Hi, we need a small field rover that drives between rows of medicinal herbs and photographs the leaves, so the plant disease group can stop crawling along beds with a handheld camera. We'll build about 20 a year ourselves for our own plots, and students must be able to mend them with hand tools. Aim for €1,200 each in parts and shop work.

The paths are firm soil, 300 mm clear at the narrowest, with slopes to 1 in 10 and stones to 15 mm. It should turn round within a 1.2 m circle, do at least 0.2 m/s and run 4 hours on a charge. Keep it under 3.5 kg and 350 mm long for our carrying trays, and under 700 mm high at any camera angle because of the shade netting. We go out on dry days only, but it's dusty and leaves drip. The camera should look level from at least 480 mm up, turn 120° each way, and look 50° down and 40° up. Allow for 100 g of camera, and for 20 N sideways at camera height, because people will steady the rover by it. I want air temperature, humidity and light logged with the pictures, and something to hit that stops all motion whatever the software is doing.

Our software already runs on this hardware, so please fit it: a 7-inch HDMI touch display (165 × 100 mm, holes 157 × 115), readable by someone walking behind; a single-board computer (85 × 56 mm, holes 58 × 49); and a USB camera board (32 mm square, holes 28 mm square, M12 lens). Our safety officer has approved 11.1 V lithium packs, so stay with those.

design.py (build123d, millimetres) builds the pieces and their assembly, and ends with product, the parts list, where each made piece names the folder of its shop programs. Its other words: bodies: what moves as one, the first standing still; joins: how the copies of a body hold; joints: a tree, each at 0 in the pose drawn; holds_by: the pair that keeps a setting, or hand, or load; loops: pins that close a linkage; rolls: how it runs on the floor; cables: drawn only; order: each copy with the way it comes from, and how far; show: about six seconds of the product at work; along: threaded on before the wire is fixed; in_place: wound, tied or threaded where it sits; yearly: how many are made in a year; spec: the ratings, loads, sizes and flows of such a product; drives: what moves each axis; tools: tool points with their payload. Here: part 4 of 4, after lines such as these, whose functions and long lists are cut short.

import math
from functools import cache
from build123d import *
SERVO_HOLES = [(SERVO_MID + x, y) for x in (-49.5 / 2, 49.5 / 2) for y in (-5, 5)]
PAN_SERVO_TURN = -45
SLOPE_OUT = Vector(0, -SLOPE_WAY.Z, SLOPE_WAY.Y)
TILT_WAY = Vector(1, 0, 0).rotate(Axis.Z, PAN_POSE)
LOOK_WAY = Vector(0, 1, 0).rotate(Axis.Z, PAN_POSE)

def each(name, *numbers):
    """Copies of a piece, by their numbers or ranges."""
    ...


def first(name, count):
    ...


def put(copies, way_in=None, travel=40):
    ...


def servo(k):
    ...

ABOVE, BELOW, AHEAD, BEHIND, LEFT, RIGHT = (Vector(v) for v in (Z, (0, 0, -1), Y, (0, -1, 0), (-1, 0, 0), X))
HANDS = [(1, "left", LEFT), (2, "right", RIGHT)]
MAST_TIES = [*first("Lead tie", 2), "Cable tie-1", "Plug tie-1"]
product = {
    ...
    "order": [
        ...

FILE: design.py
        # pan unit: the servo goes in last, from below, and is screwed to its plate only when the turntable has centred it
        {"group": "turntable", "steps": [
            put("Pan housing-1"), put(["Pan bearing inner ring-1", "Pan bearing outer ring-1"], ABOVE), put("Turntable-1", ABOVE), put("Pan disc-1", BELOW), put(first("Disc screw", 4), BELOW)]},
        {"group": "pan unit", "steps": [
            put("Pan plate-1"), put(first("Pan standoff", 4), ABOVE), put(each("Post", range(5, 9)), BELOW), put("Pan base ring-1", ABOVE), put("@turntable", ABOVE), put("Pan clamp ring-1", ABOVE),
            put(first("Ring screw", 4), ABOVE), put("Lead guide-1", ABOVE), put(servo(2), BELOW, 100), put(first("Turntable screw", 4), ABOVE), put(each("Servo screw", range(5, 9)), BELOW, 80),
            *[{"put": [f"Servo nut-{k + 5}"], "path": [[0, 0, 7], list(Vector(math.copysign(40, x), 0).rotate(Axis.Z, PAN_SERVO_TURN))]} for k, (x, _) in enumerate(SERVO_HOLES)]]},
        # upper deck
        *[{"group": f"{side} stand", "steps": [put(f"Display bracket-{k}"), put(each("Clinch nut", 2 * k - 1, 2 * k), ABOVE, 5), put(each("Clinch nut", 2 * k + 3, 2 * k + 4), -SLOPE_OUT, 5)]} for k, side, _ in HANDS],
        {"group": "top deck", "steps": [
            put("Upper deck-1"), put(first("Case nut", 4), BELOW), put(each("Grommet", 2, 3, 4), ABOVE),
            put(["Stop button-1", "Stop button head-1"], ABOVE), put("Stop button nut-1", BELOW), put("Stop button contacts-1", BELOW),
            put(first("Board standoff", 10), ABOVE), put(first("Board screw", 10), BELOW), put(["Driver board-1", "Converter-1", "Servo converter-1"], ABOVE), put(each("Board screw", range(11, 21)), ABOVE),
            put("Computer case-1", ABOVE), put(first("Case insert", 4), ABOVE), put(first("Case screw", 4), ABOVE), put("Computer-1", ABOVE), put(first("Computer screw", 4), ABOVE),
            put("Computer lid-1", ABOVE), put(first("Stack standoff", 4), ABOVE), put("Controller board-1", ABOVE), put(each("Board screw", range(21, 25)), ABOVE),
            put(first("USB plug", 3), BEHIND), {"put": ["Power plug-1", "Small plug-1"], "path": [[-15, 0, 0], [0, 0, 70]]},
            put("@left stand", ABOVE), put("@right stand", ABOVE), put(first("Stand screw", 4), BELOW), put("@pan unit", ABOVE, 90), put(each("Post screw", range(9, 13)), BELOW)]},
        put("@top deck", ABOVE), put(each("Post screw", range(5, 9)), ABOVE),
        # the battery box slides in and out between the decks, with both its leads unplugged
        put("@battery", LEFT, 170), put(each("Box screw", range(5, 9)), BELOW, 12), {"put": ["Battery plug-1"], "path": [[0, 9, 0], [0, 0, 16], [0, -70, 0]]},
        # mast and head
        put("Mast foot-1", ABOVE), put(first("Foot screw", 4), ABOVE), put("Mast socket-1", ABOVE), put("Foot cross pin-1", -TILT_WAY), put("Mast tube-1", ABOVE), put("Mast cap-1", ABOVE), put(first("Tube screw", 2), LOOK_WAY),
        {"group": "saddle", "steps": [put("Saddle-1"), put(first("Yoke nut", 2), TILT_WAY, 10), put(each("Yoke nut", 3, 4), -TILT_WAY, 10)]},
        put("@saddle", ABOVE), put(first("Saddle screw", 4), ABOVE), put("Yoke-1", ABOVE), put(first("Yoke screw", 2), -TILT_WAY), put(each("Yoke screw", 3, 4), TILT_WAY),

        {"group": "camera head", "steps": [
            put("Cradle-1"), put("Idler insert-1", -TILT_WAY), put(servo(3), TILT_WAY, 50), put(first("Cradle screw", 4), TILT_WAY),
            put("Camera-1", LOOK_WAY), put("Camera cover-1", LOOK_WAY), put(first("Camera screw", 4), LOOK_WAY), {"put": ["Head tie-1"], "in_place": "tied"},
            put("Air and light sensor-1", ABOVE), put(first("Spacer", 2), ABOVE), put(first("Hood screw", 2), BELOW), put("Hood-1", ABOVE), put(first("Thumb nut", 2), ABOVE)]},
        put("@camera head", ABOVE, 50), put(["Tilt bearing inner ring-1", "Tilt bearing outer ring-1"], -TILT_WAY), put("Idler screw-1", -TILT_WAY),
        put("Horn screw-2", TILT_WAY), put("Horn washer-1", TILT_WAY), put(first("Tilt horn screw", 4), TILT_WAY),
        # display and ties
        {"group": "carrier", "steps": [put("Display carrier-1"), *[step for k in range(1, 5) for step in (put(f"Carrier screw-{k + 4}", -SLOPE_OUT), put(f"Display spacer-{k}", SLOPE_OUT))]]},
        put("@carrier", SLOPE_OUT), put(first("Carrier screw", 4), SLOPE_OUT), put(["Display board-1", "Display panel-1", "Display glass-1", "Display flex-1"], SLOPE_OUT),
        put(first("Display screw", 4), SLOPE_OUT), put(["HDMI plug-1", "Touch plug-1"], RIGHT),
        put(["Servo connector-1", "Lead coupling-1"], TILT_WAY), {"put": [*MAST_TIES, "Post tie-1"], "in_place": "tied"}, {"put": ["Cable wrap-1"], "in_place": "wound"},
    ],
    "show": [
        {"move": {"roll": 220}, "seconds": 1.1},
        {"move": {"pan": 50, "tilt": -45}, "seconds": 1.2},
        {"move": {"pan": -45, "tilt": -25}, "seconds": 2},
        {"move": {"pan": 0, "tilt": 15, "steer": 24}, "seconds": 1.1},
        {"move": {"tilt": 0, "steer": -24}, "seconds": 0.5},
        {"move": {"steer": 0}, "seconds": 0.3},
        {"move": {"roll": 340}, "seconds": 0.7},
    ],
    "spec": {"grams": 2800, "size": [None, None, 570], "volts": 11.1, "watts": 17, "run_hours": 4},
}
